Back from the visit to the estate patrol company. They want a three-rotor camera drone to watch fence lines and search for people at dusk. They fly and repair their aircraft themselves, so every broken foot, blade or motor comes out of their own budget. Plan for 100 aircraft a year.

What they need:

- 100 minutes of hover on one charge.
- Take-off mass 2,490 g with camera and battery, the figure on their flight permit. The camera is the only payload.
- It travels in a case with 750 x 600 x 200 mm inside, and is packed without tools.
- Live thermal and zoomed colour pictures. The camera must look from the horizon ahead to straight down, and follow a person who passes underneath in any direction without turning the aircraft. The horizon stays level while the aircraft leans up to 40 degrees.
- Control and video out to 2.5 km in open country.
- Steady station-keeping in wind of 10 m/s.
- Air up to 40 °C, dust and dew. They don't fly in rain.
- It lands on its own feet on tracks and short grass.

It has to fit what they already own. Their chargers take lithium packs of 20.4 V nominal, 25.2 V full, with an XT60 connector. Their service laptop connects by USB-C.

Batteries are changed in the field by hand. At the depot, a technician with small hex keys must be able to change blades, a motor, a foot or the whole camera without soldering.

They accept a price of about 35,000 dollars. For that we need a factory cost near 11,000 dollars, and there is little money for tooling in the first year.

Materials, processes and suppliers are open.

---

**What 100 minutes costs**

Hover at 2,490 g takes 24.4 N, or 8.1 N per rotor. For wind and steering I want over twice that, so each rotor gets 20 N at full thrust: 60 / 24.4 = 2.5. That 20 N at any one motor is the load case for arms and tail.

Rotor size sets the power. Three 18 inch discs sweep 0.49 m², and the ideal power is 24.4^1.5 / √(2 x 1.2 x 0.49) = 111 W. With 15 inch blades it would be 133 W. With 22 inch blades it would be 91 W, but to keep the discs well apart the front rotors would stand 693 mm apart and the rear one 577 mm behind them. With 44 mm pods that makes 621 mm of length, too much for the case. I stay at 18 inches and budget 285 W for the whole aircraft, losses and electronics included.

So the pack must hold 285 x 1.67 = 476 Wh. Ordinary cells at about 250 Wh/kg would weigh 1.9 kg. Silicon-anode pouch cells of 3.4 V, 11.85 Ah and 107 g give 377 Wh/kg. Twelve of them, six in series and two in parallel, suit the charger's voltage and hold 483 Wh in 1,284 g. That is over half the permitted mass, so the battery decides the layout.

**Three rotors around one battery**

The front rotors stand 591 mm apart and the rear one 489 mm behind them. The discs clear each other by at least 114 mm with the tail upright. At 30 degrees the rear hub moves 72 x sin 30° = 36 mm sideways, which still leaves at least 96 mm. For equal thrust the centre of mass belongs at 489 / 3 = 163 mm behind the front axes. The cells' middle lies at 185 mm, and the camera under the nose pulls the balance forward. Where it ends up isn't shown yet and has to come from a weight list.

The two front arms sweep 23 degrees and rise 9.5 degrees outward, so their roots enter below the battery tray. A sintered nylon skin alone, 32 x 34 mm with a 1 mm wall, would bend about 4.3 mm at full thrust. I put a bought carbon tube of 24 x 22 mm inside it. The moment at the fuselage socket is 20 x 251 = 5,020 N mm, and over a section modulus of 399 mm³ that is 13 MPa. The tube itself bends about 0.3 mm, taking 70 GPa. The nylon sockets add to that. I estimate 2 mm in all, still to be measured.

For the skins I compare carbon laminate with sintered PA12. Laminate is lighter and stiffer, but fuselage, cover, arms, pods and tail would each need moulds and hand lay-up. At 100 aircraft a year and with little tooling money, PA12 wins. It also lets me build frames, screw bosses and latch keepers into the fuselage. The price is mass, and I return to it below.

**The torque that is left over**

Two rotors turn anticlockwise and one clockwise, so one rotor's torque remains, at most 0.3 N m at the motor's rating. The rear rotor sits 326 mm behind the centre of mass and must push sideways with 0.3 / 0.326 = 0.9 N, which takes 6.5 degrees of tilt in hover. If all three turned the same way, I could use one blade shape, but the tilt would be 20 degrees and little would remain for steering. I accept a mirrored blade with its own mould, and give the tail 30 degrees each way.

I could tilt only the motor. But the servo is 40 mm long over its lugs and the pod is 44 mm across, with no space for a pivot as well. So the whole tail turns at the fuselage's rear ring, 102 mm across. The tilt axis meets the rotor's axis, so thrust puts no torque on the servo. Inertia does: 0.2 kg at 50 mm and two blades of 16 g, each spread over 229 mm, make about 0.0005 + 0.00056 = 0.0011 kg m². Reaching 330 degrees/s in 0.05 s takes 0.13 N m. The servo works through 18 and 36 teeth, and gives 0.5 N m continuously and 1.4 N m at peak.

A hollow 12 mm shaft runs in two 6801 bearings whose middles are 53 mm apart. Full thrust loads the rear one with 20 x 201.5 / 53 = 76 N and the front one with 56 N. A fast tilt adds the rotor's gyroscopic moment, which peaks at about 2 x 0.00056 x 471 x 5.8 = 3 N m, or another 57 N on each. That makes 76 + 57 = 133 N at most, against a static rating of roughly 0.7 kN or more for this size. The ring seam is an open labyrinth with 1.2 mm of air. I estimate that thrust and a fast tilt use 0.65 mm of it, to be tested.

The third foot is a rubber buffer under the fuselage, because a leg on the tail would swing with it.

**Rotors that fold and can be mended**

Each hub clamps two separate blades between an aluminium yoke and cap. Each root turns on a brass sleeve between steel washers, with a wave spring for friction, and folds by hand. Blades break most often, so they are moulded in glass-filled nylon and changed singly. Carbon blades would be lighter and stiffer, but dearer to replace.

The motors are bought outrunners. Three pins under each one plug into the controller beneath it, and the aluminium base cools that controller. To change a front motor, the technician removes the leg's three screws and then four screws from below. The rear pod has a small cap for the same purpose.

**A camera that turns on itself**

The head hangs in a scoop under the nose, with its middle on the pan, roll and tilt axes. Three hollow direct-drive motors of 0.02 N m turn it. The largest steady load I find comes from some 25 g of roll motor, arm and yoke, about 36 mm behind the pan axis. With the aircraft leaning 40 degrees that takes 0.025 x 9.81 x 0.036 x 0.64 = 5.7 mN m. A slip ring would allow endless pan, but it wears and costs money. I pass flat leads through the motors and limit pan to 180 degrees each way, with a lost-motion ring that stops it 3 degrees later.

The head is milled aluminium, to carry off the cameras' heat. Arm and yoke are sintered PA12. The shoe hangs on four silicone balls of 0.8 N/mm. With about 0.2 kg on them it swings near 20 Hz, well below a hover speed of about 48 Hz. The gimbal slides out on a dovetail after one screw.

**Wires and the order of building**

Motor leads run inside the carbon tubes, and the tail's leads run through the pivot shaft. The antennas sit in the front legs, below the carbon. Foam filters the fan's inlet. Against dew the boards are to be varnished before they go in, with their plugs and sockets masked; the model doesn't include this yet.

Fan and computer go in first, from above through the battery hatch, and their screws are driven through the open rear ring. Then arms and pods are bonded in a jig. The tail is built on the bench, set on two pegs and held by three screws from the battery bay. Boards, tray, camera, pack and hubs follow. In the field, two catches free the cover and two more free the pack.

**Check against the hand-over note**

- Mass, 2,490 g: missed. I estimate 2,840 g, partly because the skins are nylon. To shed the 350 g, fuselage, cover, arms and tail must go to thin carbon laminate after all, moulds included, but that saves only some 80 g: their 0.16 m² of skin weighs about 200 g in nylon and 120 g in laminate of 0.5 mm. I haven't found the other 270 g; a weight list of frames, metal parts and pack has to, or the layout must change. None of these changes, nor any named from here on, is in the model that follows, which still has nylon skins, and it isn't released until weight, hover time, arm tubes, camera view, ground clearance and cost are right.
- Hover, 100 minutes: missed as drawn. At 2,490 g, 483 / 285 gives 102 minutes with no reserve. At 2,840 g the power rises to about 347 W, which leaves some 84 minutes. The weight comes first. To land with a tenth of the charge left, the whole aircraft may draw 483 x 0.9 / 1.67 = 260 W, so blades and motors must be matched to that on a thrust stand; then a flight test must settle it.
- Case: met as drawn. With blades folded the aircraft takes at most about 683 x 533 x 157 mm.
- Pictures: thermal and zoom cameras are fitted. Horizon to straight down is met in level flight, with 100 degrees of tilt. Level horizon is met, with 45 degrees of roll, but at 40 degrees of forward lean the pan arm enters the zoom camera's view about 10 degrees above the horizon. The arm must hold the head further below its disc; how far depends on the zoom camera's field of view and has to be worked out.
- Following underneath: missed in part. Steep views are free, but looking aft, the chin blocks the zoom camera at less than about 42 degrees below the horizon, and the thermal one at less than about 23 degrees. The front legs cross the side views. The head must hang lower, on feet lengthened to suit: the case leaves 200 - 157 = 43 mm, and the sight lines and added mass have to be worked out. The feet stay in the flattest views, where a leg of 10 mm hides about 2 degrees and the rear foot about 6; to see past one, the pilot shifts the aircraft a few metres without turning it. Whether the patrol company can work that way is still to be asked.
- Radio at 2.5 km, wind of 10 m/s, 40 °C, dust, dew and rough landings: to be tested.
- Tracks and short grass: not shown. The belly stands only 18 mm above the ground, so the longer feet must also lift belly and camera clear of the grass, whose height we need from the buyer.
- Charger and laptop: met, with 20.4 V, XT60 and USB-C.
- Battery change by hand: met, since four catches and the XT60 plug need no tool; the nylon catches' wear is to be tested. Depot repairs: met for blades, motors, feet and camera, though the rear foot's screw lies under the flight board. A broken arm is bonded in and means jig work.
- Cost: not costed. Parts, labour and moulds must be priced against the 11,000 dollars before release. Laser-cut plates and bought motors, servo and tubes serve it; moulds for the laminate skins don't. The fuselage and the second blade mould are my main doubts.

Other weak spots: the arms may twist near 100 Hz, close to the blades' 96 Hz, so a prototype must be measured. In hover that could shake an arm loose over people, so the tubes need more plies at 45 degrees, until the arms twist well above the 96 x √(20 / 8.1) = 151 Hz that the blades reach at full thrust; the lay-up, and what it costs in bending, has to be worked out. There is no main switch; the pack is unplugged.

design.py (build123d, millimetres) builds the pieces and their assembly, and ends with product, the parts list, where each made piece names the folder of its shop programs. Its other words: bodies: what moves as one, the first standing still; joins: how the copies of a body hold; joints: a tree, each at 0 in the pose drawn; holds_by: the pair that keeps a setting, or hand, or load; stops: copies that meet at the end of a range; couples: gears, screws, belts and cables; followers: pushed along until they touch; cables: drawn only; order: each copy with the way it comes from, and how far; show: about six seconds of the product at work; pushed: stays until it is moved on; yearly: how many are made in a year; spec: the ratings, loads, sizes and flows of such a product; drives: what moves each axis; tools: tool points with their payload; balances: it walks, flies, swims or balances. Part 1 of 4:

FILE: design.py
"""Three-rotor observation drone: nose toward -y, the front rotor axes at y = 0, the feet on z = 0."""

import functools
import math
from bisect import bisect
from itertools import accumulate

from build123d import *


# ---- Layout
SPAN, TAIL_Y, PROP_R = 591, 489, 228.6  # 18 inch propellers
AXIS_Z, RING_Y, RING_R = 79, 266, 51  # the tail turns about the middle of the ring seam
SWEEP, DIHEDRAL, ARM_Z = 23, 9.5, 81.5
TAIL_RANGE, PAN_RANGE, ROLL_RANGE, TILT_RANGE = 30, 180, 45, 100  # each way
OVERRUN = 3  # the gimbal's stops lie so far beyond its ranges
BLADE_ANGLES, PAN_ANGLE, ROLL_ANGLE = (-44, 54, -19), -27, -3
FOLD_RANGE = 93  # each way, until a blade's root meets the hub
BOND = 0.15  # glue line

WALL = 1.4
DOME_Y, DOME_R, DOME_TOP, DOME_BALL, DOME_LEAN, DOME_SEAT = 44, 39, 137.6, 66, 2, 121
HULL = [  # y, half width, keel, crown, widest line, fullness above and below it
    (DOME_Y, 45, 18, 133.4, 113.5, 1.95, 5), (64, 44, 18, 130, 110, 2.35, 5), (85, 43.3, 18, 127.2, 102, 2.7, 4.8), (110, 44.8, 18, 129, 94, 2.75, 4.2),
    (145, 47.7, 19.5, 132, 86, 2.5, 3.2), (185, 50.3, 21, 132.6, 81, 2.25, 2.55), (228, 51.7, 24, 131.4, AXIS_Z, 2.07, 2.13),
    (RING_Y, RING_R, AXIS_Z - RING_R, AXIS_Z + RING_R, AXIS_Z, 2, 2)]
NOSE_Z, CHIN_Y, CHIN_R, THROAT_R, EDGE_R = 109.5, 79.5, 110, 24, (4, 6)  # the scoop that the camera hangs in
STATIONS = [  # keel y, z and crown y, z of the loft's sections, which fan round the scoop
    (-0.6, 112.5, -0.6, 116), (2, 110, 2, 121), (14, 109, 14, 129), (44, 109, 48, 134), (64, 106, 80, 128), (76, 92, 102, 129), (78, 60, 124, 131),
    (78, 33, 138, 132), (94, 18, 172, 133), (175, 21, 208, 133), (RING_Y, 28, RING_Y, 130)]
SHOULDER = [(0, 4), (45, 11), (95, 24), (150, 13), (200, 9), (260, 7), (315, 6), (360, 4)]  # angle from the arm's underside aft, width of the fillet
SILL_Z, HATCH_REAR, HATCH_CORNER, HATCH_FRONT, SEAM, LEDGE = 85, 262, 114, (102, 112), 0.5, 3
FINGER_SLOT = (42, 257, 109)
INLET_Z, INLET_D = 38, 21
USB_AT, BUTTON_AT, BUTTON = (251, 51.8), (232, 47.5), (10, 6, 2)  # y, z on the right flank
BULKHEAD_Y, RIB_YS, RIB = 105.5, (132, 218), 1.8
HATCH_KNEE, HATCH_LEAN = 109, 4  # the rear edge leans forward from here down, so that the cover can swing
LATCH_W, LATCH_T, BARB, KEEPER_Z, KEEPER_LEAD = 14, 2.2, 0.8, 81, 1.5
COVER_KEEPER_X, COVER_LATCH_Y, COVER_PLAY, COVER_BUTTON, COVER_BUTTON_Z = 44.6, 238, 0.2, (10, 5), 92
HOOK_X, HOOK_W, HOOK_Y, HOOK_DROP, COVER_SWING = 12, 8, (101.8, 104.3, 107), (3.7, 5.4), 2.5  # toe, stem and heel; the toe's faces under the skin
PACK_KEEPER_X, PACK_LATCH_Y, PACK_LATCH_Z, PACK_LATCH_GAP, PACK_PLAY = 46, 185, (64, 96), 0.5, 0.4
VANE_W, VANE = 14, [(98, 35), (98, 36.2), (103, 38.4)]  # turns part of the fan's air up over the computer
USB, USB_L = (8.94, 3.26), 6.8  # shell of a USB-C socket
DOME_SCREWS = [(sx * x, y) for x, y in ((26.5, 30), (28, 48)) for sx in (-1, 1)]
VENT_XS, VENT_Y = (-21, -15, 15, 21), 203  # air outlet in the belly
SKID_Y, SKID, SKID_SEAT, SKID_RIB_Z = 250, (20, 24), 6, 38.5  # third foot: a rubber buffer

# ---- Arms, pods and legs: x runs inboard from the rotor's axis
ARM_W, ARM_H, ARM_WALL, ARM_START, ARM_END, LAP = 32, 34, 1, 25, 246, 25  # the joint at the shoulder
SPAR_D, SPAR_BORE, SPAR_START, SPAR_L, SPAR_SLEEVE = 24, 22, 21, 260, 29  # carbon tube that carries the rotor
ARM_PILOT, POD_PILOT = (2.2, 5), (ARM_WALL, 20)  # how far each oval spigot lies under the skin, and its length
SPAR_END = SPAR_START + SPAR_L * math.cos(math.radians(DIHEDRAL))
POD_D, POD_TOP, POD_WALL = 44, 111, 1.8
POD = [  # outer x, z and inner x, z of each section round the elbow, half width
    (-22, 111, 22, 111, 22), (-22, 105, 22, 106.5, 22), (-21.8, 97, 22, 102, 21.8), (-20.5, 88, 22.2, 99, 20.9), (-16.8, 78.5, 22.6, 97, 19.4),
    (-9.5, 69.5, 23.2, 95.7, 17.8), (1, 64.7, 24, 94.9, 16.6), (13, 62.3, 25.2, 94.35, 16.1), (27, 60, 27, 94, 16)]
ARM_SEAM = [(27.4, 52), (24, 96), (24, 120)]
LEG_SEAM = [(-24, 81.5), (-8, 81), (2, 77.5), (10, 69.5), (16, 57)]
LEG_D, LEG_NECK = 10, 44
LEG_SCREWS = [(-12.5, 0, 81.7), (1.5, 11.5, 78.4), (1.5, -11.5, 78.4)]  # x, y and the mouth of its insert
WINDOW_Z, WINDOW_H, WINDOW_W = 98, 14.5, 27
LIGHT_X, LIGHT_Z, LIGHT_SIZE = -12.6, 89, (14, 15, 1)
ANTENNA_D, ANTENNA_Z = 4.5, (8, 62)

# ---- Tail
TAIL_WALL, TAIL_GAP = 1.3, 1.2  # the ring seam stays open when full thrust bends the tail
CONE = [(RING_Y + TAIL_GAP, RING_R), (285, 46.6), (310, 38.6), (335, 30), (360, 23.3), (390, 18.3), (420, 16), (446, 15.4)]  # y, radius
ELBOW = [  # outer y, z and inner y, z from the rear rotor's axis, half width
    (-23, 63.6, -33, 94.8, 15.9), (-6, 65.3, -27.5, 95.9, 17), (6, 70.5, -24.8, 97.5, 18.3), (15, 80.5, -23.2, 99.8, 19.7), (20, 92, -22.4, 103, 21),
    (21.8, 103, -22, 107, 21.8), (22, POD_TOP, -22, POD_TOP, 22)]
TAIL_SEAM = [(454, 58), (465, 70), (474, 84), (471, 94), (461, 101)]
TAIL_CAP, TAIL_BRIDGE_Z = 24.6, 72  # opening for the motor's screws
COLLAR_R, COLLAR_D, FRAME_Y, FRAME_T, FRAME_R, FRAME_PCD = 38.5, 81, 285, 3.04, 42, 74
FRAME_GRIP, PEG_D, CLINCH = 6, 3, (4.2, 0.9, 6.3, 1.5)  # the nut's shank and body, across and high
SHAFT_D, SHAFT_BORE, SHAFT_FLAT, SHAFT_Y, SHAFT_L, SHAFT_THREAD, SHAFT_COLLAR = 12, 8, 5, 269, 118, 10, (14.8, 4)
SHAFT_SEAT, SPACER_BORE, SPACER_BAND = SHAFT_D - 0.02, SHAFT_D + 0.1, (18.4, 4)  # the band keeps the spacer centred until the shaft is in
TAIL_BEARING, HOUSING_L, HOUSING_D, FLANGE_D, FLANGE_T, FLANGE_FLAT = (12, 21, 5), 58, 24, 38, 4.5, 13  # 6801
HOUSING_SEAT, HOUSING_BORE, HOUSING_WAIST = TAIL_BEARING[1] - 0.02, 19, (21.6, 9, 51)  # seat N7; the waist's diameter, from, to
GROMMET_D, GROMMET_BORE, GROMMET_L, GROMMET_RIM = 9.6, 5.8, 4, 1.2
HOUSING_SCREWS = [(x, y) for x in (-14.3, 14.3) for y in (-7, 7)]
MODULE, GEAR_TEETH, PINION_TEETH, BACKLASH, GEAR_Y, GEAR_W, PINION_W = 0.8, 36, 18, 0.05, 277, 5, 5.6
SPLINE_D, SPLINE_ROOT, SPLINE_TEETH, SPLINE_PLAY = 5, 4.5, 25, 0.04  # servo spline 25T, 5 mm
GEAR_BORE, GEAR_FLAT, PINION_Z = SHAFT_D + 0.04, SHAFT_FLAT + 0.02, -11.3
SERVO_DROP = MODULE * (GEAR_TEETH + PINION_TEETH) / 2
SERVO_X, SERVO_W, SERVO_H, SERVO_LUGS = (-7, 23), 10, (-5, 21.5), (-9.6, 25.6)  # from its output
STOP_R, STOP_ANGLE, STOP_T = 35, 32, 3
MAZE_R, MAZE_T, MAZE_L, MAZE_GAP = 44.2, 1.2, 3.5, TAIL_GAP  # labyrinth in the ring seam, where nothing touches

# ---- Rotors
BASE_H, BASE_ROOM_D, BASE_LUG_Z, BASE_PAD_Z, BASE_ROOF_Z, BASE_CROSS, BASE_CROSS_L, BASE_PCD = 7.5, 33.6, 2.4, 3.9, 5.6, 11, 33, 37.5
BASE_LUG_W, CLOVER_R = 6, 1.7  # the motor's screws bear on four lugs, which key the controller
MOTOR_Z = POD_TOP + BASE_H
MOTOR_PCD, MOTOR_FOOT, BELL_D, BELL_Z, BELL_TOP, MOTOR_SHAFT = 25, (32, 6), 44, (7.5, 18), 20, 4
PHASE_R, DRIVER_D, DRIVER_PLAY, BOARD_T = 12.8, 33, 0.2, 1.6
PHASE_PIN, PHASE_BUSH, PHASE_SOCKET = (1.6, 9.5), (3, 2), (2.5, 6.5)  # across and long
DRIVER_Z = POD_TOP + BASE_PAD_Z - DRIVER_PLAY - BOARD_T
THERMAL_PAD_T = 1.5  # soft gap filler, squeezed to 1 between the transistors and the base's roof
ADAPTER_D, ADAPTER_H, ADAPTER_BORE, HUB_SCREW_X, HUB_PILOT, HUB_PILOT_H = 17.5, 6.5, MOTOR_SHAFT + 0.03, 6, 6.5, 1.5
HUB_Z = MOTOR_Z + BELL_TOP + ADAPTER_H
HUB_W, HUB_R, YOKE_L, YOKE_T, BLOCK_L, PIVOT_X, ROOT_T = 16, 6, 44, 3.8, 17, 16, 3.2
WASHER, WASHER_T, ROOT_PLAY = (5.2, 14), 0.5, 0.1  # each root lies between two washers, which yoke and cap keep from tipping
WAVE, WAVE_GAP, WAVE_SEAT = (5.3, 10), 0.7, 10.4  # a wave spring in the cap presses on them with 36 N
CAP_L, CAP_T, CAP_FLOOR, CAP_RIM = 46, 3.5, 2, 2.5
BLADE_Z = HUB_Z + YOKE_T + WASHER_T + ROOT_T / 2
CAP_Z = BLADE_Z + ROOT_T / 2 + WASHER_T + ROOT_PLAY
HUB_SCREWS, PIVOTS = [(-HUB_SCREW_X, 0), (HUB_SCREW_X, 0)], [(-PIVOT_X, 0), (PIVOT_X, 0)]
ROOT_W, RIB_END = 14, 45
SLEEVE_D, SLEEVE_BORE, SLEEVE_EDGE, SLEEVE_L = 5, 3.1, 0.1, 2 * WASHER_T + ROOT_T + WAVE_GAP  # the screw is tightened on it
BLADE = [  # radius, leading edge y, z, trailing edge y, z, thickness
    (24, 6, -0.2, -6, -0.2, 2.2), (30, 7, -0.3, -8.4, -1, 2.3), (38, 7.4, -0.3, -13.5, -3.8, 2.5), (46, 7.8, -0.3, -24, -9, 2.8), (52, 8, -0.2, -30, -11.5, 2.9),
    (62, 8.3, 0, -29.5, -10.6, 2.8), (90, 8.6, 0, -26, -7.6, 2.5), (130, 8.3, -0.3, -21, -5.2, 2.1), (170, 7.3, -0.9, -16.5, -4.2, 1.8),
    (205, 5.3, -1.8, -13, -4, 1.5), (220, 2, -2.5, -11.5, -4.1, 1.3), (PROP_R, -3, -3.2, -11, -4.2, 1.2)]
CAMBER, BLADE_EDGE = 0.03, 1  # blunt edges

# ---- Battery and electronics
CELL, CELLS, TAB, TAB_OFF = (6.5, 144, 52), 12, (0.2, 10, 2.4), 11  # one cell lies flat on the others
CELL_PAD = (1, 140, 46)  # foam between the pairs of cells, which gives as they swell
PACK_W, PACK_Y, PACK_Z, PACK_WALL, PACK_SPLIT, PACK_R = 80.5, (108, 258), (56, 110.2), 1, 104, 4
HUMPS = [(55, PACK_Y, 120), (55, (PACK_Y[0], 115.5), 121.6), (40, (170, 228), 123.5)]  # in the lid: width, from and to, top
HOOD_Y, PACK_KEY = (157, 186), (26, 2.5, 3)  # the key's x, width and height
CELL_Y, CELL_Z = PACK_Y[1] - PACK_WALL - CELL[1], PACK_Z[0] + PACK_WALL + CELL[2] / 2
CELL_XS = [PACK_WALL - PACK_W / 2 + (k // 2 + 1) * CELL_PAD[0] + (k + 0.5) * CELL[0] for k in range(CELLS - 1)]
FLAT_CELL_Z = CELL_Z + CELL[2] / 2 + CELL_PAD[0] + CELL[0] / 2
GUARD, GUARD_Y, GUARD_Z = (36, 50, 4.5), 201, FLAT_CELL_Z + CELL[0] / 2 + CELL_PAD[0]  # the protection board
TAB_BOARD_T, TAB_SLOT, TAB_BOARD = 1.2, (1, 11), [(38.6, 63), (38.6, 107), (26, 107), (26, 120.3)]  # half of its outline
STRAP, STRAP_X, SENSE_WIRE, SENSE_XS = (6, 1.2), 14.5, 0.8, [2.5 * k for k in range(-3, 4)]
STRAP_Z = GUARD_Z + STRAP[1] / 2
XT60 = {"size": (15.6, 8.2), "pitch": 7.2, "pin": 3.5, "nose": 7.2, "body": 8.5, "cup": (4.2, 4.5)}
XT30 = {"size": (10.2, 5.2), "pitch": 5, "pin": 2, "nose": 6, "body": 4.1, "cup": (2.6, 3.5)}
XT30_LEG, SOCKET_Z = (1.8, 8.1), HUMPS[0][2] + BOND + XT60["size"][1] / 2  # the legs stand so far behind the meeting face
TRAY_Z, TRAY_T, TRAY_W, TRAY_Y = 52.8, 1.21, 78, (109, 224)
TRAY_SCREWS = [(x, y) for y in (113, *RIB_YS) for x in (-35, 35)]  # the front pair ties the shoulders together
TRAY_WINDOWS = [(30, 18, 0, 128), (10, 46, 0, 165), (30, 26, 0, 205)]  # width, length, x, y
PAD_X, PAD = 23, (12, 104, 3)  # foam, squeezed to 2, which keeps the pack against its latches
POWER_Z, POWER_W, POWER_Y, POWER_SCREWS = 30.5, 56, (108.5, 190), [(x, y) for y in (113, 171) for x in (-23.5, 23.5)]
FLIGHT_Z, FLIGHT_W, FLIGHT_Y, FLIGHT_SCREWS = 48.6, 75, (225.5, 257.5), [(x, y) for y in (230.5, 252.5) for x in (-22, 22)]
PLUG_Z = FLIGHT_Z + BOARD_T + 1.5
PACK_WIRE, PACK_WIRE_HOLE, POWER_WIRE, WIRE_HOLE, SIGNAL_WIRE, COAX = 3.5, 3, 2.3, 1.75, 1.6, 1.2
DAMPER_D, DAMPER_WAIST, DAMPER_T, DAMPER_SLEEVE = 7.5, 4.6, 1.5, (2.6, 3.5)
FAN_Y, FAN, FAN_SCREWS = 88, (25, 7), [(-10, INLET_Z + 10), (10, INLET_Z + 10)]
COMPUTER_Y, COMPUTER_Z, COMPUTER, COMPUTER_SCREWS = 86, 78, (55, 40), [(x, z) for x in (-24, 24) for z in (61.5, 94.5)]
RANGER_Y, RANGER_Z, RANGER = 203, 25.5, (20, 14, 9)
GNSS_Z, GNSS, GNSS_SCREWS = 125, 36, [(-15, DOME_Y - 15), (15, DOME_Y + 15)]
VIDEO_RADIO, COMMAND_RADIO = ((-22, 164), (30, 48, 6)), ((21, 160), (27, 34, 5))  # place, size
DRIVER_PADS = {"plus": (12.6, 2.4), "minus": (12.6, -2.4), "signal": (7.4, 0)}
PACK_PADS = [(9.5, 122), (-9.5, 122)]  # plus, minus
MOTOR_SOCKETS = {"right": (-20, 141, -1), "left": (20, 141, -1), "rear": (17.5, 187.6, 1)}  # the meeting face, and its way along y
POWER_PLUGS = {"right": (-9, 137), "left": (9, 137), "camera": (-14, 113), "computer": (12, 113), "flight": (-17, 186.5), "servo": (0, 185)}
FLIGHT_PLUGS = {"button": (-34, 240.5), "power": (-10.8, 229), "ranger": (0.4, 229), "gnss": (9.8, 229), "radio": (31, 229), "rear": (-8, 254), "usb": (-31.8, 254)}
LIGHT_PADS = [(-1.5, 12.5), (1.5, 12.5)]
SIGNAL_PINS_Y, LIGHT_PIN_YS = -1, (1.5, 0.5)  # in a front controller's plug: signal and return on pins 1 and 2, the light's plus on 4 and its minus on 3

# ---- Gimbal: the head's middle lies on all three axes
PAN_Y, HEAD_Z = 30, 49.5
SHOE_W, SHOE_Y, SHOE_Z, SHOE_SCREWS = 43, (14, 52), (98, 106.5), [(x, y) for y in (28.5, 37.5) for x in (-18.3, 18.3)]
SHOE_WINDOW, DOVETAIL_W, DOVETAIL_H, DOVETAIL_ANGLE, DOVETAIL_PLAY, DOVETAIL_LEAD = (22, 24, 41.5), 28, 2.5, 60, 0.25, 1.5
DOCK, DOCK_Y, DOCK_PLUG, DOCK_DEPTH = (16, 6), 46.5, (12, 3.1), 3  # the camera's socket, and the plug that goes so deep into it
CONTROLLER_W, CONTROLLER_Y, LOOP_R = 23, (18, 43), 6.5  # the leads lie in a loose turn on the controller
BALL_D, BALL_NECK, BALL_FLANGE, BALLS = 9.5, 5, (7.5, 1), [(x, y) for y in (19, 47) for x in (-16.5, 16.5)]
POST, SWAY = (2.7, 4.5, 12), 1.5  # the shoe hangs on four spacers, and can move so far each way
PLATE_W, PLATE_Y, PLATE_NOTCH, PLATE_T, PLATE_Z = 43, (14.5, 51.5), (21, 27), 1.52, SHOE_Z[1] + POST[2]
MOUNT_W, MOUNT_Y, MOUNT_Z, LOCK_AT, PORT_AT, PORT_D, PORT_T = 39, (10, 51), 91.5, (-8.7, 103), (7, 100.7), 13, 0.91
PORT_SCREWS, SPARE_AT = [(3, 3.3), (-3, -3.3)], (16.5, 103)
GIMBAL_MOTOR, GIMBAL_PCD, GIMBAL_BORE, GIMBAL_WALL = (22, 8), 12, 5, 2
STATOR_SEAT, STATOR_L, ROTOR_ROOM = GIMBAL_MOTOR[0] + 0.5, 3, GIMBAL_MOTOR[0] + 1.2
PAN_D, PAN_BORE, PAN_Z, PAN_ARM_W, LEAD_W = 37.5, 34.1, (83.5, 90.9), 25, 4
PAN_RING, PAN_DOG, PAN_DOG_Z, PAN_DOG_ANGLE, PAN_RIB_ANGLE = (15.5, 16.8), (12, 15), 88.2, 8, 14  # radii and half angles of the pan stop
PAN_LOST = PAN_RANGE + OVERRUN - 180 + 2 * PAN_DOG_ANGLE  # its ring gives so far each way
ROLL_DOG, ROLL_DOG_L, ROLL_DOG_ANGLE = (ROTOR_ROOM / 2, GIMBAL_MOTOR[0] / 2 + 2), 3, 9
TILT_PIN, TILT_PIN_R, TILT_PIN_OUT = (2, 6), 10, 2.5
HEAD_W, HEAD_H, HEAD_CORNER, HEAD_R, HEAD_Y, HEAD_SPLIT, HEAD_WALL = 34, 49, 7.5, 27.3, (-18, 19), -15.5, 1.5
HEAD_ROOMS, HEAD_RIB_X, HEAD_RIB_Z, HEAD_ROOM_R = [(-21, 21.5, 14.5), (-19, 19, 17.8)], 11.2, (-3.4, 4.4), 5  # bottom, top and floor of each level
HEAD_WINDOW, HEAT_PAD, HEAT_PAD_Y = (3.5, 12), (9, 12, 3.5), -8  # the lead's way in: its middle and length
CHEEK_D, CHEEK_X, CHEEK_TIP_D, CHEEK_CAP, CHEEK_SEAM = (29, (17.6, 23, 29), 21, (18, 1.5), 20.3)
YOKE_Y, YOKE_H, YOKE_X = (28, 32.5), 20, 22.5
THERMAL_AT, ZOOM_AT, WIDE_AT, FACE_SCREWS = (0, -7.5), (-7, 12.5), (7.3, 12.5), [(-13, 2.3), (13, 2.3)]
THERMAL_D, ZOOM_D, WIDE_D, FACE_NOTCH = 20.5, 11, 9, (-8, -22.5)
CAMERA_BODIES, CAMERA_DEPTHS = (21, 12, 11), (22, 26, 14)
IDLER_BEARING, TRUNNION_L = (4, 9, 4), 10  # 684
YOKE_SCREWS = [(sum(YOKE_Y) / 2, z) for z in (-6, 6)]
IDLER_SEAT, TRUNNION_SEAT, TRUNNION_X = IDLER_BEARING[1] + 0.03, IDLER_BEARING[0] + 0.1, -CHEEK_X[0] - 1 - IDLER_BEARING[2]
TRUNNION_ROOM = 0.6  # under the trunnion's tip, so that the cheek seats on the yoke without loading the tilt motor
TRUNNION_FLOOR = TRUNNION_X + TRUNNION_L + TRUNNION_ROOM
ROLL_BACK = YOKE_Y[1] + GIMBAL_MOTOR[1]


def sin(angle):
    return math.sin(math.radians(angle))


def cos(angle):
    return math.cos(math.radians(angle))


def tan(angle):
    return math.tan(math.radians(angle))


def polar(pcd, angles):
    return [(pcd / 2 * cos(a), pcd / 2 * sin(a)) for a in angles]


MOTOR_SCREWS, BASE_SCREWS = polar(MOTOR_PCD, (45, 135, 225, 315)), polar(BASE_PCD, (0, 90, 180, 270))
PHASE_HOLES = polar(2 * PHASE_R, (90, 180, 270))
FRAME_SCREWS, FRAME_PEGS = polar(FRAME_PCD, (90, 210, 330)), polar(FRAME_PCD, (30, 150))
FRAME_HOLE_D, FRAME_HOLES = 14, polar(53, (0, 55, 125, 180))
GIMBAL_SCREWS = polar(GIMBAL_PCD, (30, 150, 270))
WAYS = {"x": Vector(1, 0, 0), "y": Vector(0, 1, 0), "z": Vector(0, 0, 1)}
CUT = Mode.SUBTRACT


# ---- Features. Places are (x, y) across z, (x, z) across y and (y, z) across x.
def across(way, level):
    return {"x": Plane.YZ.offset(level), "y": Plane.XZ.offset(-level), "z": Plane.XY.offset(level)}[way]


def boss(d, start, end, at=((0, 0),), way="z", mode=Mode.ADD):
    with BuildSketch(across(way, start), mode=Mode.PRIVATE) as plan:
        with Locations(*at):
            Circle(d / 2)
    extrude(plan.sketch, end - start, dir=WAYS[way], mode=mode)


def bore(d, start, end, at=((0, 0),), way="z"):
    boss(d, start, end, at, way, CUT)


def pad(w, h, start, end, at=((0, 0),), way="z", r=0, mode=Mode.ADD):
    with BuildSketch(across(way, start), mode=Mode.PRIVATE) as plan:
        with Locations(*at):
            RectangleRounded(w, h, r) if r else Rectangle(w, h)
    extrude(plan.sketch, end - start, dir=WAYS[way], mode=mode)


def pocket(w, h, start, end, at=((0, 0),), way="z", r=0):
    pad(w, h, start, end, at, way, r, CUT)


def block(xs, ys, zs, r=0, mode=Mode.ADD):
    pad(abs(xs[1] - xs[0]), abs(ys[1] - ys[0]), *zs, [(sum(xs) / 2, sum(ys) / 2)], "z", r, mode)


def prism(corners, start, end, way="z", mode=Mode.ADD):
    with BuildSketch(across(way, start), mode=Mode.PRIVATE) as plan:
        Polygon(*corners, align=None)
    extrude(plan.sketch, end - start, dir=WAYS[way], mode=mode)


def sector(radii, middle, half, start, end, way="z", mode=Mode.ADD, at=(0, 0)):
    """A piece of a ring, which reaches half to each side of the angle middle."""
    with BuildSketch(across(way, start), mode=Mode.PRIVATE) as plan:
        with Locations(at):
            Polygon((0, 0), *polar(4 * radii[1], [middle + half * k / 2 for k in range(-2, 3)]), align=None)
            Circle(radii[1], mode=Mode.INTERSECT)
            Circle(radii[0], mode=CUT)
    extrude(plan.sketch, end - start, dir=WAYS[way], mode=mode)


def turned(profile, place=Location(), mode=Mode.ADD):
    """Revolves corners (radius, height) about the z axis of a place."""
    at = Plane(place)
    with BuildSketch(Plane(at.origin, at.x_dir, -at.y_dir), mode=Mode.PRIVATE) as half:
        Polygon(*profile, align=None)
    revolve(half.sketch, Axis(at.origin, at.z_dir), mode=mode)


def facing(point, way):
    """A place whose z axis points that way."""
    return Location(Plane(tuple(point), z_dir=tuple(way)))


def countersink(place, above):
    """For an ISO 10642 M2 screw whose head lies at the place."""
    turned([(0, above), (2.24, above), (2.24, 0), (1.1, -1.14), (1.1, -GIMBAL_WALL - 0.1), (0, -GIMBAL_WALL - 0.1)], place, CUT)


def lead_in(d, mouth, way):
    """Chamfers the mouth of a seat that opens that way."""
    turned([(0, 0), (d / 2 + 0.4, 0), (d / 2 - 0.2, -0.6), (0, -0.6)], facing(mouth, way), CUT)


def insert_hole(d, length, place, mode=CUT):
    """Seat of a heat-set insert, with room for the screw's tip under it."""
    r = (d + 1) / 2
    turned([(0, 2), (r, 2), (r, -length), (r - 0.3, -length), (r - 0.3, -5.5), (0, -5.5)], place, mode)


# ---- Sculpted skins
def through(rows, places, s):
    """The row at s, on curves that pass through the given rows and never overshoot them."""
    def rate(i):
        return [(v - u) / (places[i + 1] - places[i]) for u, v in zip(rows[i], rows[i + 1])]

    def slope(i):
        if i in (0, len(rows) - 1):
            return rate(max(i - 1, 0))
        return [2 * p * q / (p + q) if p * q > 0 else 0 for p, q in zip(rate(i - 1), rate(i))]

    k = min(max(bisect(places, s) - 1, 0), len(rows) - 2)
    h = places[k + 1] - places[k]
    t = (s - places[k]) / h
    return [(1 + 2 * t) * (1 - t) ** 2 * a + t * (1 - t) ** 2 * h * p + t * t * (3 - 2 * t) * b + t * t * (t - 1) * h * q
            for a, b, p, q in zip(rows[k], rows[k + 1], slope(k), slope(k + 1))]


def even(rows, count, crowd=1):
    """So many rows at even steps, or crowded gently toward the first: a loft through uneven sections bulges."""
    run = [0, *accumulate(math.dist(a[:4], b[:4]) for a, b in zip(rows, rows[1:]))]
    return [through(rows, run, run[-1] * (k / (count - 1)) ** crowd) for k in range(count)]


def oval(keel, crown, side, count=16):
    middle, up = (Vector(keel) + Vector(crown)) / 2, (Vector(crown) - Vector(keel)) / 2
    return [middle + Vector(side) * sin(360 * k / count) - up * cos(360 * k / count) for k in range(count)]


def loop(ring):
    return Wire([Edge.make_spline(ring, periodic=True, parameters=list(range(len(ring) + 1)))])


def skin(rings, wall=0):
    """The loft through rings of points. With a wall: the room inside it, which runs 1 past each end."""
    inner = []
    for i, ring in enumerate(rings):
        before, after = rings[max(i - 1, 0)], rings[min(i + 1, len(rings) - 1)]
        middle, end = sum(ring, Vector()) / len(ring), i in (0, len(rings) - 1)
        square = (ring[0] - middle).cross(ring[len(ring) // 4] - middle).normalized()
        normals = [(ring[(k + 1) % len(ring)] - ring[k - 1]).cross(square if end else after[k] - before[k]).normalized() for k in range(len(ring))]
        inward = math.copysign(wall, sum(n.dot(middle - p) for n, p in zip(normals, ring)))
        outward = square if square.dot(ring[0] - (before if i else after)[0]) > 0 else -square
        inner.append([p + n * inward + outward * (1 if end and wall else 0) for p, n in zip(ring, normals)])
    return Solid.make_loft([loop(ring) for ring in inner])


def flare(ribs, buried):
    """A fillet lofted along curves of four control points each, and closed by a flat ring that lies buried in the body it blends into."""
    steps = [k / 10 for k in range(11)]
    rings = [loop([a * (1 - t) ** 3 + b * 3 * t * (1 - t) ** 2 + c * 3 * t * t * (1 - t) + d * t ** 3 for a, b, c, d in ribs]) for t in steps]
    blend = Shell.make_loft(rings).face()
    mouth, toe = (min(blend.edges(), key=lambda e: e.distance_to(ring.position_at(0.5))) for ring in (rings[0], rings[-1]))
    root = Face.make_surface_from_curves(toe, loop(buried).edge())
    solid = Solid(Shell([Face(Wire([mouth])), blend, root, Face(loop(buried))]))
    if solid.volume < 0:
        solid.wrapped.Reverse()
    return solid


def corner(u, v, r):
    """Distance from two faces that meet in a radius."""
    return math.hypot(max(u + r, 0), max(v + r, 0)) + min(max(u, v) + r, 0) - r


def hull_gap(x, y, z):
    """How far a point lies outside the fuselage: its rows, a round nose, and the scoop with rounded edges."""
    half, keel, crown, mid, full_above, full_below = through(HULL, [row[0] for row in HULL], max(y, DOME_Y))[1:]
    high, n = (crown - mid, full_above) if z > mid else (mid - keel, full_below)
    u, v = math.hypot(x, max(DOME_Y - y, 0)) / half + 1e-9, abs(z - mid) / high
    size = (u ** n + v ** n) ** (1 / n)
    flank = (size - 1) * size ** (n - 1) / math.hypot(u ** (n - 1) / half, v ** (n - 1) / high)
    scoop = -corner(y - CHIN_Y + x * x / (2 * CHIN_R), z - NOSE_Z, THROAT_R)
    return corner(flank, scoop, EDGE_R[0] + (EDGE_R[1] - EDGE_R[0]) * min(max((y - DOME_Y) / THROAT_R, 0), 1))


def on_hull(inside, outside, gap=0):
    a, b = tuple(inside), tuple(outside)
    for _ in range(18):
        middle = [(p + q) / 2 for p, q in zip(a, b)]
        a, b = (middle, b) if hull_gap(*middle) < gap else (a, middle)
    return Vector(*a)


@functools.cache
def hull_rings():
    rings = []
    for y0, z0, y1, z1 in even(STATIONS, 60, 1.15):
        middle, up = Vector(0, y0 + y1, z0 + z1) / 2, Vector(0, y1 - y0, z1 - z0) / 2
        side = on_hull(middle, middle + Vector(60, 0, 0)) - middle
        fine = [on_hull(middle, middle + (side * sin(a) - up * cos(a)).normalized() * 80) for a in range(0, 181, 2)]
        turns = [(fine[min(k + 4, 90)] - p).get_angle(p - fine[max(k - 4, 0)]) if 0 < k < 90 else 0 for k, p in enumerate(fine)]
        rows = [(*p, turn / 8 * (side.X / HULL[0][1]) ** 2) for p, turn in zip(fine, accumulate(turns))]  # more points where it bends
        half = [on_hull(middle, middle + (Vector(*p[:3]) - middle) * 1.2) for p in even(rows, 33)]
        rings.append(half + [Vector(-p.X, p.Y, p.Z) for p in half[-2:0:-1]])
    return rings


@functools.cache
def hull(wall=0):
    rings = [(sum(ring, Vector()) / len(ring), ring) for ring in hull_rings()[math.ceil(2.5 * wall):]]
    return Solid.make_loft([loop([on_hull(middle, p, -wall) for p in ring] if wall else ring) for middle, ring in rings])


PODS = [Pos(-SPAN / 2, 0, 0) * Rot(0, 0, SWEEP), Pos(SPAN / 2, 0, 0) * Rot(0, 0, 180 - SWEEP), Pos(0, TAIL_Y, 0) * Rot(0, 0, -90)]


def at(place, *point):
    return (place * Pos(*point)).position


def arm_z(x):
    return ARM_Z - x * tan(DIHEDRAL)


def arm_tube(start, end, wall=0):
    section = Plane.YZ.offset(start).location * Pos(0, arm_z(start)) * Face(Wire([Edge.make_ellipse(ARM_W / 2 - wall, ARM_H / 2 - wall)]))
    return Solid.extrude(section, (end - start, 0, arm_z(end) - arm_z(start)))


def spigot(root, tip, under):
    """It is bonded into an oval socket, which lies so far under the arm's skin."""
    stub = arm_tube(root, tip, under + BOND)
    return stub.chamfer(0.6, None, [min(stub.edges(), key=lambda e: abs(e.center().X - tip))])


def on_spar(x):
    """A place on the arm's axis, facing inboard."""
    return facing((x, 0, arm_z(x)), (cos(DIHEDRAL), 0, -sin(DIHEDRAL)))


def spar_rod(d, start, end):
    return Solid.make_cylinder(d / 2, (end - start) / cos(DIHEDRAL), Plane(on_spar(start)))


def spar_seat(floor, mouth):
    """A socket for the spar, with a lead-in."""
    r, depth = SPAR_D / 2 + BOND, abs(floor - mouth) / cos(DIHEDRAL)
    with BuildPart() as part:
        turned([(0, -4), (r + 0.4, -4), (r + 0.4, 2.2), (r, 3), (r, depth), (0, depth)], on_spar(mouth) * Rot(0 if floor > mouth else 180, 0, 0))
    return part.part


def shoulder():
    """The right arm's fillet into the flank."""
    ribs, angles = [], range(0, 360, 15)
    for a in angles:
        def line(x, out=0):
            return at(PODS[0], x, (ARM_W / 2 + out) * sin(a), arm_z(x) - (ARM_H / 2 + out) * cos(a))

        def lifted(point, floor):
            return Vector(point.X, point.Y, floor + (point.Z - floor + math.hypot(point.Z - floor, 4)) / 2)

        width, start = through(SHOULDER, [row[0] for row in SHOULDER], a)[1], line(ARM_END)
        knee = on_hull(lifted(line(310), 20), start, 0.2)
        toe = on_hull(lifted(line(310, width), 21.8), lifted(line(ARM_END, width), 21.8), -1.4)
        ribs.append((start, line(ARM_END + 0.55 * (knee - start).length), knee, toe))
    return flare(ribs, [Vector(-15, 116 + 12 * sin(a), 46 - 12 * cos(a)) for a in angles])


def hatch(grow=0):
    """The cover's outline, drawn right across the fuselage."""
    with BuildPart() as part:
        with BuildSketch(across("x", -60)) as side:
            Polygon((HATCH_REAR - HATCH_LEAN, SILL_Z), (HATCH_REAR, HATCH_KNEE), (HATCH_REAR, 145), (HATCH_FRONT[0] - 3, 145), HATCH_FRONT, (HATCH_CORNER, SILL_Z), align=None)
            fillet(side.vertices().group_by(Axis.Y)[0].sort_by(Axis.X)[0], 10)
            fillet(side.vertices().sort_by_distance((*HATCH_FRONT, 0))[0], 50)
            if grow:
                offset(amount=grow, kind=Kind.INTERSECTION)
        extrude(amount=120)
    return part.part


def on_flank(spot):
    """A place on the right flank, facing out."""
    point = on_hull((0, *spot), (-60, *spot))
    return Location(Plane(point, (0, 1, 0), (point.X, 0, point.Z - AXIS_Z)))


def usb_shell(grow, start, end):
    with BuildPart() as part:
        pad(USB[0] + 2 * grow, USB[1] + 2 * grow, start, end, r=1.2 + grow)
    return part.part


def side_prism(corners, side, y, width):
    """Corners (x, z) of the left side, or mirrored to the right."""
    prism([(side * x, z) for x, z in corners][::side], y - width / 2, y + width / 2, "y")


def fuselage_room():
    """The hollow of the fuselage, less its frames, ledges and bosses. All of it."""
    doubler = hatch(LEDGE + 1) - hatch(-LEDGE) - hull(WALL + 1.6)
    lane, stop_y = PACK_W + 0.6, PACK_Y[1] + PACK_PLAY
    with BuildPart() as frames:
        pad(120, 140, BULKHEAD_Y, BULKHEAD_Y + 2, [(0, 70)], "y")
        pocket(66, 52, BULKHEAD_Y - 1, BULKHEAD_Y + 3, [(0, 82)], "y", r=6)
        pocket(110, 25.5, BULKHEAD_Y - 1, BULKHEAD_Y + 3, [(0, 36.25)], "y", r=3)
        pocket(42, 20, BULKHEAD_Y - 1, BULKHEAD_Y + 3, [(0, 52)], "y")
        pocket(100, 40, BULKHEAD_Y - 1, BULKHEAD_Y + 3, [(0, 124)], "y")
        for y in RIB_YS:
            pad(120, KEEPER_Z + 1, y - RIB / 2, y + RIB / 2, [(0, (KEEPER_Z + 1) / 2)], "y")
            pocket(lane, 60, y - RIB, y + RIB, [(0, TRAY_Z + 30)], "y")
            pocket(62, 60, y - RIB, y + RIB, [(0, 56 + 4 * (y > RANGER_Y))], "y", r=3 if y < RANGER_Y else 14)
        for x, y in TRAY_SCREWS:
            block((x * 0.9, x * 1.6), (y - 3.6, y + 3.6), (TRAY_Z - 8, TRAY_Z))
        for side in (-1, 1):
            for x, y in ((COVER_KEEPER_X, COVER_LATCH_Y), (PACK_KEEPER_X, PACK_LATCH_Y)):
                side_prism([(x, KEEPER_Z), (60, KEEPER_Z), (60, SILL_Z - 1), (x + KEEPER_LEAD, SILL_Z - 1), (x, SILL_Z - 1 - KEEPER_LEAD)], side, y, LATCH_W + 2)
            block((side * 7.5, side * 10), (SKID_Y - 10, RING_Y), (15, SKID_RIB_Z))  # these and the rear wall carry the skid
            prism([(stop_y, 68), (RING_Y, 68), (RING_Y, 80), (stop_y + 2, 80), (stop_y, 76)], *sorted((side * 36, side * 60)), "x")  # takes the pack's push aft
        prism([*VANE, (BULKHEAD_Y, 43), (BULKHEAD_Y, PACK_Z[0]), (BULKHEAD_Y + 2, PACK_Z[0]), (BULKHEAD_Y + 2, 15), (BULKHEAD_Y, 15), (BULKHEAD_Y, VANE[0][1])], -VANE_W / 2, VANE_W / 2, "x")
        block((-50, 50), (SKID_Y - 11.5, SKID_Y - 9), (15, SKID_RIB_Z))
    with BuildPart() as ends:
        boss(120, HATCH_REAR + 0.4, RING_Y + 5, [(0, AXIS_Z)], "y")
        boss(2 * DOME_R + 3.4, DOME_SEAT - 1.6, 145, [(0, DOME_Y)])
        block((-33, 33), (9, 53), (NOSE_Z - 5, NOSE_Z + BOARD_T), r=6)
        boss(8.2, NOSE_Z - 5, NOSE_Z + 3.5, DOME_SCREWS)
        pad(FAN[0] + 2, 40, 70, FAN_Y, [(0, INLET_Z - 6)], "y")
        boss(6.4, 66, COMPUTER_Y, COMPUTER_SCREWS, "y")
        boss(7, 15, POWER_Z, POWER_SCREWS)
        boss(7, 20, FLIGHT_Z - DAMPER_T, FLIGHT_SCREWS)
        pad(RANGER[0] + 3.4, RANGER[1] + 3.4, 15, RANGER_Z + 3, [(0, RANGER_Y)], r=1.5)
        boss(SKID[0] + 2, 20, SKID[1] + SKID_SEAT, [(0, SKID_Y)])
        add([pod * spar_rod(SPAR_SLEEVE, ARM_END, SPAR_END + 2) for pod in PODS[:2]])
        add(Solid.make_box(13, 9, 5, Plane(on_flank(BUTTON_AT) * Pos(-6.5, -4.5, -3.6))))
        add(on_flank(USB_AT) * usb_shell(1.5, -4.2, 1.5))
    return hull(WALL) - doubler - frames.part - ends.part


def fuselage_openings():
    button = on_flank(BUTTON_AT)
    with BuildPart() as part:
        # Seat of the dome
        boss(2 * DOME_R + 0.6, DOME_SEAT, 145, [(0, DOME_Y)])
        boss(2 * DOME_R - 5, DOME_SEAT - 2, 145, [(0, DOME_Y)])
        # Underside of the nose
        boss(2.9, NOSE_Z - 3, NOSE_Z + 5, DOME_SCREWS)
        boss(5.4, NOSE_Z - 6, NOSE_Z + 1.5, DOME_SCREWS)
        boss(BALL_NECK, NOSE_Z - 3, NOSE_Z + 3, BALLS)
        (x, front), (_, rear), slot = SHOE_SCREWS[0], SHOE_SCREWS[-1], POST[1] + 2 * SWAY
        pad(slot, rear - front + slot, NOSE_Z - 3, NOSE_Z + 3, [(side * x, (front + rear) / 2) for side in (-1, 1)], r=slot / 2 - 0.1)
        pad(14, 7, NOSE_Z - 3, NOSE_Z + 3, [(0, DOCK_Y)], r=2)
        # Air inlet, USB socket and arming button
        boss(INLET_D, 70, FAN_Y - 3, [(0, INLET_Z)], "y")
        boss(INLET_D - 2, 70, FAN_Y + 1, [(0, INLET_Z)], "y")
        boss(1.8, FAN_Y - 7, FAN_Y + 1, FAN_SCREWS, "y")
        add(on_flank(USB_AT) * usb_shell(BOND, -5, 2))
        add(Solid.make_box(BUTTON[0] + 0.2, BUTTON[1] + 0.2, 5, Plane(button * Pos(-BUTTON[0] / 2 - 0.1, -BUTTON[1] / 2 - 0.1, -BUTTON[2]))))
        turned([(0, 0), (2, 0), (2, -5), (0, -5)], button)
        # Belly: air outlet, range finder and skid
        pad(3, 18, 15, 32, [(x, VENT_Y) for x in VENT_XS], r=1.4)
        pad(RANGER[0] + 2 * BOND, RANGER[1] + 2 * BOND, RANGER_Z, RANGER_Z + 4, [(0, RANGER_Y)])
        boss(12, 15, RANGER_Z + 1, [(0, RANGER_Y)])
        boss(6.4, 20, SKID[1] + SKID_SEAT + 1, [(0, SKID_Y)])
        # The tail's screws are driven from the battery bay
        boss(3.4, FRAME_Y - FRAME_GRIP - 1, FRAME_Y + 1, [(x, AXIS_Z + z) for x, z in FRAME_SCREWS], "y")
        boss(7.4, HATCH_REAR - 1, FRAME_Y - FRAME_GRIP, [(x, AXIS_Z + z) for x, z in FRAME_SCREWS], "y")
        for d, length, places in FUSELAGE_INSERTS:
            for place in places:
                insert_hole(d, length, place, Mode.ADD)
    return part.part


def make_fuselage():
    room, opening, fairing, openings = fuselage_room(), hatch() - hull(WALL + 0.1), shoulder(), fuselage_openings()
    socket = arm_tube(ARM_END - 1, ARM_END + ARM_PILOT[1] + 0.5, ARM_PILOT[0]) + spar_seat(SPAR_END + BOND, ARM_END + ARM_PILOT[1]) + spar_rod(SPAR_BORE - 1, ARM_END, SPAR_END + 8)
    screws, pegs, maze = *([(x, AXIS_Z + z) for x, z in spots] for spots in (FRAME_SCREWS, FRAME_PEGS)), MAZE_R + MAZE_T + MAZE_GAP
    with BuildPart() as collar:  # carries the tail's frame
        boss(COLLAR_D, RING_Y - 1, FRAME_Y, [(0, AXIS_Z)], "y")
        boss(10, RING_Y - 1, FRAME_Y, screws, "y")
        boss(2 * PEG_D, FRAME_Y - 5, FRAME_Y, pegs, "y")
        for x, z in pegs:
            turned([(0, 0), (PEG_D / 2, 0), (PEG_D / 2, 2), (PEG_D / 2 - 0.6, 2.8), (0, 2.8)], facing((x, FRAME_Y, z), WAYS["y"]))
    with BuildPart() as collar_bore:
        boss(2 * COLLAR_R, HATCH_REAR - 0.5, FRAME_Y, [(0, AXIS_Z)], "y")
        bore(10, HATCH_REAR - 1, FRAME_Y, screws, "y")
        bore(2 * PEG_D, FRAME_Y - 5, FRAME_Y, pegs, "y")
    with BuildPart() as part:
        add(hull())
        add([fairing, fairing.mirror(Plane.YZ), collar.part])
        turned([(maze, -1), (maze + MAZE_T, -1), (maze + MAZE_T, MAZE_L), (maze, MAZE_L)], facing((0, RING_Y, AXIS_Z), WAYS["y"]))
        boss(SKID[0] + 2, SKID[1], SKID[1] + SKID_SEAT, [(0, SKID_Y)])
        add(room, mode=CUT)
        add([opening, collar_bore.part, *[pod * socket for pod in PODS[:2]]], mode=CUT)
        add(openings, mode=CUT)
    return part.part


FUSELAGE_INSERTS = [
    (2.5, 4, [Pos(x, y, z) for z, spots in ((TRAY_Z, TRAY_SCREWS), (POWER_Z, POWER_SCREWS), (FLIGHT_Z - DAMPER_T, FLIGHT_SCREWS)) for x, y in spots]),
    (2, 3, [facing((x, COMPUTER_Y, z), WAYS["y"]) for x, z in COMPUTER_SCREWS])]


def make_cover():
    """Hooked under the hatch's front edge and swung down; it opens only when both buttons are pinched."""
    outline, face, catch = hatch(-SEAM), COVER_KEEPER_X, KEEPER_Z - COVER_PLAY
    (toe, stem, heel), skin_z = HOOK_Y, on_hull((HOOK_X, HOOK_Y[1], 100), (HOOK_X, HOOK_Y[1], 140)).Z
    over, under = (skin_z - drop for drop in HOOK_DROP)
    with BuildPart() as catches:
        for side in (-1, 1):
            side_prism([(face - LATCH_T, 125), (face - LATCH_T, catch - 4.5), (face - 1.2, catch - 4.5), (face + BARB, catch - 0.6), (face + BARB, catch), (face, catch), (face, 125)], side, COVER_LATCH_Y, LATCH_W)
            prism([(toe, under), (heel, under), (heel, 135), (stem, 135), (stem, over), (toe + 0.8, over), (toe, over - 0.6)], side * HOOK_X - HOOK_W / 2, side * HOOK_X + HOOK_W / 2, "x")
    with BuildPart() as buttons:
        for side in (-1, 1):
            pad(*COVER_BUTTON, side * face, side * 60, [(COVER_LATCH_Y, COVER_BUTTON_Z)], "x", r=2)
    with BuildPart() as part:
        add(hull() & outline)
        add(hull(WALL), mode=CUT)
        pocket(COVER_BUTTON[0] + 2 * SEAM, COVER_BUTTON[1] + 2 * SEAM, -60, 60, [(COVER_LATCH_Y, COVER_BUTTON_Z)], "x", r=2 + SEAM)
        add(catches.part & hull(WALL / 2))
        add(buttons.part & hull())
        x, y, z = FINGER_SLOT
        for side in (-1, 1):
            add(Solid.make_box(9, 2.2, 8, Plane(Location(Plane((side * x, y, z), (-(z - AXIS_Z), 0, side * x), (side * x, 0, z - AXIS_Z))) * Pos(-4.5, -1.1, -4))), mode=CUT)
    return part.part

def make_dome():
    def ball(r):
        return Pos(0, DOME_Y, DOME_TOP) * Rot(DOME_LEAN, 0, 0) * Pos(0, 0, -DOME_BALL) * Rot(90, 0, 0) * Rot(0, 0, -90) * Solid.make_sphere(r)

    with BuildPart() as room:
        boss(2 * DOME_R - 3, DOME_SEAT - 1, 145, [(0, DOME_Y)])
        add(ball(DOME_BALL - WALL), mode=Mode.INTERSECT)
        bore(6.6, DOME_SEAT - 2, 145, DOME_SCREWS)
        bore(6, GNSS_Z + BOARD_T, 145, GNSS_SCREWS)
    with BuildPart() as part:
        boss(2 * DOME_R, DOME_SEAT, 145, [(0, DOME_Y)])
        add(ball(DOME_BALL), mode=Mode.INTERSECT)
        add(room.part, mode=CUT)
        boss(6.6, NOSE_Z + 3.5, DOME_SEAT, DOME_SCREWS)
        for d, length, places in DOME_INSERTS:
            for place in places:
                insert_hole(d, length, place)
    return part.part


DOME_INSERTS = [(2.5, 4, [facing((x, y, NOSE_Z + 3.5), -WAYS["z"]) for x, y in DOME_SCREWS]),
                (2, 3, [facing((x, y, GNSS_Z + BOARD_T), -WAYS["z"]) for x, y in GNSS_SCREWS])]


def make_skid():
    r, high = SKID[0] / 2, SKID[1]
    with BuildPart() as part:
        with BuildSketch(Plane.XZ):
            with BuildLine():
                Bezier((0, 0), (0.6 * r, 0), (0.85 * r, high / 2), (r, high - 2))
                Polyline((r, high - 2), (r, high), (0, high), (0, 0))
            make_face()
        revolve(axis=Axis.Z)
        bore(6, high - 8, high)
    return part.part


def make_arm():
    root, seat = spigot(ARM_END - 1, ARM_END + ARM_PILOT[1], ARM_PILOT[0]), spar_seat(ARM_END - 8, ARM_END + ARM_PILOT[1])
    with BuildPart() as part:
        add(arm_tube(ARM_START - 8, ARM_END))
        add(root)
        add(arm_tube(ARM_START - 9, ARM_END - 1.5, ARM_WALL), mode=CUT)
        add(seat, mode=CUT)
        prism([*ARM_SEAM, (-30, 120), (-30, 52)], -30, 30, "y", CUT)
    return part.part


@functools.cache
def pod_body(wall=0):
    return skin([oval((a, 0, b), (c, 0, d), (0, w, 0)) for a, b, c, d, w in even(POD, 15)], wall)


def under_seam(rise=0):
    """All that lies on the leg's side of its seam."""
    with BuildPart() as part:
        with BuildSketch(across("y", -30)):
            with BuildLine():
                seam = Spline(*[(x + rise / 2, z + rise) for x, z in LEG_SEAM])
                Polyline(seam @ 1, ((seam @ 1).X + 10, (seam @ 1).Y - 3), ((seam @ 1).X + 10, -5), ((seam @ 0).X, -5), seam @ 0)
            make_face()
        extrude(amount=60, dir=WAYS["y"])
    return part.part


def window_prism(grow):
    with BuildPart() as part:
        pad(WINDOW_W + 2 * grow, WINDOW_H + 2 * grow, -30, -11, [(0, WINDOW_Z)], "x", r=2 + grow)
    return part.part


def motor_seat(origin=(0, 0)):
    """Inserts at the top of a pod, and the ring that centres the base and carries the controller."""
    boss(BASE_ROOM_D - 0.3, POD_TOP - 1, DRIVER_Z, [origin])
    bore(BASE_ROOM_D - 2.3, POD_TOP - 9, DRIVER_Z, [origin])
    for x, y in BASE_SCREWS:
        insert_hole(2, 3, Pos(origin[0] + x, origin[1] + y, POD_TOP))


def make_pod():
    rebate, leg_side = window_prism(BOND) - pod_body(1 + BOND), under_seam()
    with BuildPart() as room:
        add(pod_body(POD_WALL + 0.2))
        block((17.5, 40), (-30, 30), (50, 120), mode=CUT)
        bore(60, POD_TOP - 2, POD_TOP + 3)
        bore(6.8, POD_TOP - 6.3, POD_TOP, BASE_SCREWS)
        block((-25, -9.5), (-3.3, 3.3), (70, LIGHT_Z + 0.4), mode=CUT)
        block((LIGHT_X - 2.4, LIGHT_X + 1.4), (-3.3, 3.3), (70, LIGHT_Z + 2.5), mode=CUT)
        for x, y, z in LEG_SCREWS[1:]:
            block((x - 3.3, x + 3.3), (y * 0.72, y * 2), (65, z + 7), r=3, mode=CUT)
    with BuildPart() as part:
        add(pod_body())
        prism([*ARM_SEAM, (-30, 120), (-30, 52)], -30, 30, "y", Mode.INTERSECT)
        add(room.part, mode=CUT)
        add(spigot(18.5, ARM_START + POD_PILOT[1], POD_PILOT[0]))
        add([spar_seat(SPAR_START - BOND, ARM_START + POD_PILOT[1]), spar_rod(SPAR_BORE - 1, 15, ARM_START)], mode=CUT)
        add(leg_side, mode=CUT)
        pocket(WINDOW_W - 3, WINDOW_H - 3, -30, -15, [(0, WINDOW_Z)], "x", r=1)
        add(rebate, mode=CUT)
        block((LIGHT_X - LIGHT_SIZE[2] - 0.1, LIGHT_X + 0.1), (-8, 8), (LIGHT_Z, LIGHT_Z + 3), mode=CUT)
        motor_seat()
        bore(6.1, 60, POD_TOP - 3, MOTOR_SCREWS)
        for x, y, z in LEG_SCREWS:
            insert_hole(2, 3, facing((x, y, z), -WAYS["z"]))
    return part.part


def make_window():
    outline, border = window_prism(0), window_prism(1) - window_prism(-0.8) - pod_body(0.3)
    with BuildPart() as part:
        add(pod_body() & outline)
        add(pod_body(1), mode=CUT)
        add(border, mode=CUT)
    return part.part


def seam_points(rise, angles):
    """Where the pod's skin meets the leg's seam, moved up by rise."""
    rim = max((pod_body() & under_seam(rise)).faces(), key=lambda f: f.normal_at().Z).outer_wire()
    points = sorted((math.degrees(math.atan2(p.Y, p.X)), *p) for p in (rim.position_at(k / 120) for k in range(120)))
    rows = [(a + turn, *p) for turn in (-360, 0, 360) for a, *p in points]
    return [Vector(*through(rows, [row[0] for row in rows], a)[1:]) for a in angles]


def make_leg():
    angles, leg_side = range(0, 360, 15), under_seam()
    ribs = []
    for a, end, near in zip(angles, seam_points(0.8, angles), seam_points(-0.8, angles)):
        neck = Vector(LEG_D / 2 * cos(a), LEG_D / 2 * sin(a), LEG_NECK)
        rise = end.Z - LEG_NECK
        ribs.append((neck, neck + Vector(0, 0, 0.7 * rise), end + (near - end).normalized() * (0.22 * rise + 1.5), end))
    trumpet = flare(ribs, [Vector(20 * cos(a), 20 * sin(a), 95) for a in angles])
    with BuildPart() as rod:
        boss(LEG_D - 0.1, 0, LEG_NECK + 2)
        fillet(rod.edges().sort_by(Axis.Z)[0], 3)
    with BuildPart() as part:
        add(trumpet & leg_side)
        add(rod.part)
        turned([(0, ANTENNA_Z[0]), (ANTENNA_D / 2 + BOND, ANTENNA_Z[0]), (ANTENNA_D / 2 + BOND, 60), (7.5, 72), (7.5, 90), (0, 90)], mode=CUT)
        for x, y, z in LEG_SCREWS:
            bore(2.3, 60, 90, [(x, y)])
            bore(4.3, 50, z - 3.6, [(x, y)])
    return part.part


@functools.cache
def tail_body(wall=0):
    rows = [(y, AXIS_Z - r, y, AXIS_Z + r, r) for y, r in CONE] + [(TAIL_Y + a, b, TAIL_Y + c, d, w) for a, b, c, d, w in ELBOW]
    return skin([oval((0, a, b), (0, c, d), (w, 0, 0)) for a, b, c, d, w in even(rows, 48)], wall)


def behind_seam(ahead=0):
    """All that lies on the rear pod's side of its seam with the boom."""
    with BuildPart() as part:
        with BuildSketch(across("x", -30)):
            with BuildLine():
                seam = Spline(*[(y - ahead, z) for y, z in TAIL_SEAM])
                Polyline(seam @ 1, ((seam @ 1).X, 120), (520, 120), (520, (seam @ 0).Y), seam @ 0)
            make_face()
        extrude(amount=60)
    return part.part


def make_tail():
    hub_y, pod_side = FRAME_Y + HOUSING_L + SHAFT_COLLAR[1], behind_seam()
    lip, floor, middle = MAZE_R + MAZE_T, MAZE_L + MAZE_GAP, [(0, AXIS_Z)]
    with BuildPart() as fittings:  # labyrinth, stop rib and hub for the shaft
        turned([(MAZE_R, MAZE_GAP), (lip, MAZE_GAP), (lip, floor), (60, floor), (60, floor + MAZE_T), (MAZE_R, floor + MAZE_T)], facing((0, RING_Y, AXIS_Z), WAYS["y"]))
        pad(STOP_T, 20, FRAME_Y + 0.4, FRAME_Y + 9, [(0, AXIS_Z - STOP_R - 10.5)], "y")
        boss(70, hub_y, hub_y + 1.6, middle, "y")
        boss(SHAFT_D + 4.5, hub_y, SHAFT_Y + SHAFT_L, middle, "y")
        pad(70, 1.3, hub_y, SHAFT_Y + SHAFT_L - 1, middle, "y")
        pad(1.3, 70, hub_y, SHAFT_Y + SHAFT_L - 1, middle, "y")
        bore(9, hub_y - 1, hub_y + 2, [(x, AXIS_Z + z) for x, z in polar(34, (45, 135, 225, 315))], "y")
        with BuildSketch(across("y", hub_y)):
            with Locations(*middle):
                Circle(SHAFT_D / 2 + 0.1)
            with Locations((0, AXIS_Z + SHAFT_FLAT + 5.1)):
                Rectangle(20, 10, mode=CUT)
        extrude(amount=45, dir=WAYS["y"], mode=CUT)
    with BuildPart() as part:
        add(tail_body() - pod_side)
        add(tail_body(TAIL_WALL) - fittings.part, mode=CUT)
    return part.part


def tail_cap_prism(grow):
    with BuildPart() as part:
        pad(TAIL_CAP + 2 * grow, TAIL_CAP + 2 * grow, 55, 98, [(0, TAIL_Y)], r=3.4 + grow)
    return part.part


def make_rear_pod():
    pod_side, opening = behind_seam(), tail_cap_prism(0)
    sleeve = tail_body(TAIL_WALL + BOND) & behind_seam(LAP) - behind_seam(-3)
    with BuildPart() as room:
        add(tail_body(2.6))
        bore(60, POD_TOP - 2, POD_TOP + 3, [(0, TAIL_Y)])
        bore(6.8, POD_TOP - 6.3, POD_TOP, [(x, TAIL_Y + y) for x, y in BASE_SCREWS])
    with BuildPart() as part:
        add(tail_body() & pod_side)
        add(sleeve)
        add(room.part, mode=CUT)
        add(opening, mode=CUT)
        add(Solid.make_box(50, 6.4, 7, Plane((-25, TAIL_Y - 3.2, TAIL_BRIDGE_Z))) & tail_body(1))
        insert_hole(2, 3, facing((0, TAIL_Y, TAIL_BRIDGE_Z), -WAYS["z"]))
        motor_seat((0, TAIL_Y))
    return part.part


def make_tail_cap():
    outline = tail_cap_prism(-0.2)
    with BuildPart() as room:
        add(tail_body(1.6))
        pocket(30, 7, 55, TAIL_BRIDGE_Z + 1, [(0, TAIL_Y)])
    with BuildPart() as part:
        add(tail_body() & outline)
        add(room.part, mode=CUT)
        pocket(30, 7.4, TAIL_BRIDGE_Z, 100, [(0, TAIL_Y)])
        bore(2.3, 55, TAIL_BRIDGE_Z + 1, [(0, TAIL_Y)])
        bore(4.3, 55, TAIL_BRIDGE_Z - 2, [(0, TAIL_Y)])
    return part.part


# ---- Rotors
def clover(d, lug):
    """A disc with a notch round each of the motor's screws."""
    with BuildSketch(mode=Mode.PRIVATE) as plan:
        Circle(d / 2)
        with PolarLocations(MOTOR_PCD / 2 + 5, 4, 45):
            SlotCenterToCenter(10, lug, mode=CUT)
        fillet([corner for corner in plan.vertices() if math.hypot(corner.X, corner.Y) > d / 2 - 0.1 and abs(corner.X * corner.Y) > 1], CLOVER_R)
    return plan.sketch


def make_motor_base():
    room_plan = clover(BASE_ROOM_D, BASE_LUG_W)
    with BuildPart() as part:
        r, room = POD_D / 2, BASE_ROOM_D / 2
        turned([(0, BASE_LUG_Z), (room, BASE_LUG_Z), (room, 0.3), (room + 0.3, 0), (r - 0.3, 0), (r, 0.3), (r, BASE_H - 0.4), (r - 0.4, BASE_H), (0, BASE_H)])
        extrude(room_plan, BASE_PAD_Z, mode=CUT)
        pocket(BASE_CROSS_L, BASE_CROSS, 0, BASE_ROOF_Z, r=3)  # room for the transistors
        pocket(BASE_CROSS, BASE_CROSS_L, 0, BASE_ROOF_Z, r=3)
        bore(3.2, 0, BASE_H, MOTOR_SCREWS + PHASE_HOLES)
        bore(2.2, 0, BASE_H, BASE_SCREWS)
    return part.part


def make_thermal_pad():
    with BuildPart() as part:
        pad(21, BASE_CROSS - 1, 0, THERMAL_PAD_T, r=1)
        pad(BASE_CROSS - 1, 21, 0, THERMAL_PAD_T, r=1)
        pocket(7.6, 7.6, 0, THERMAL_PAD_T, r=0.5)  # window for the controller's chip
    return part.part
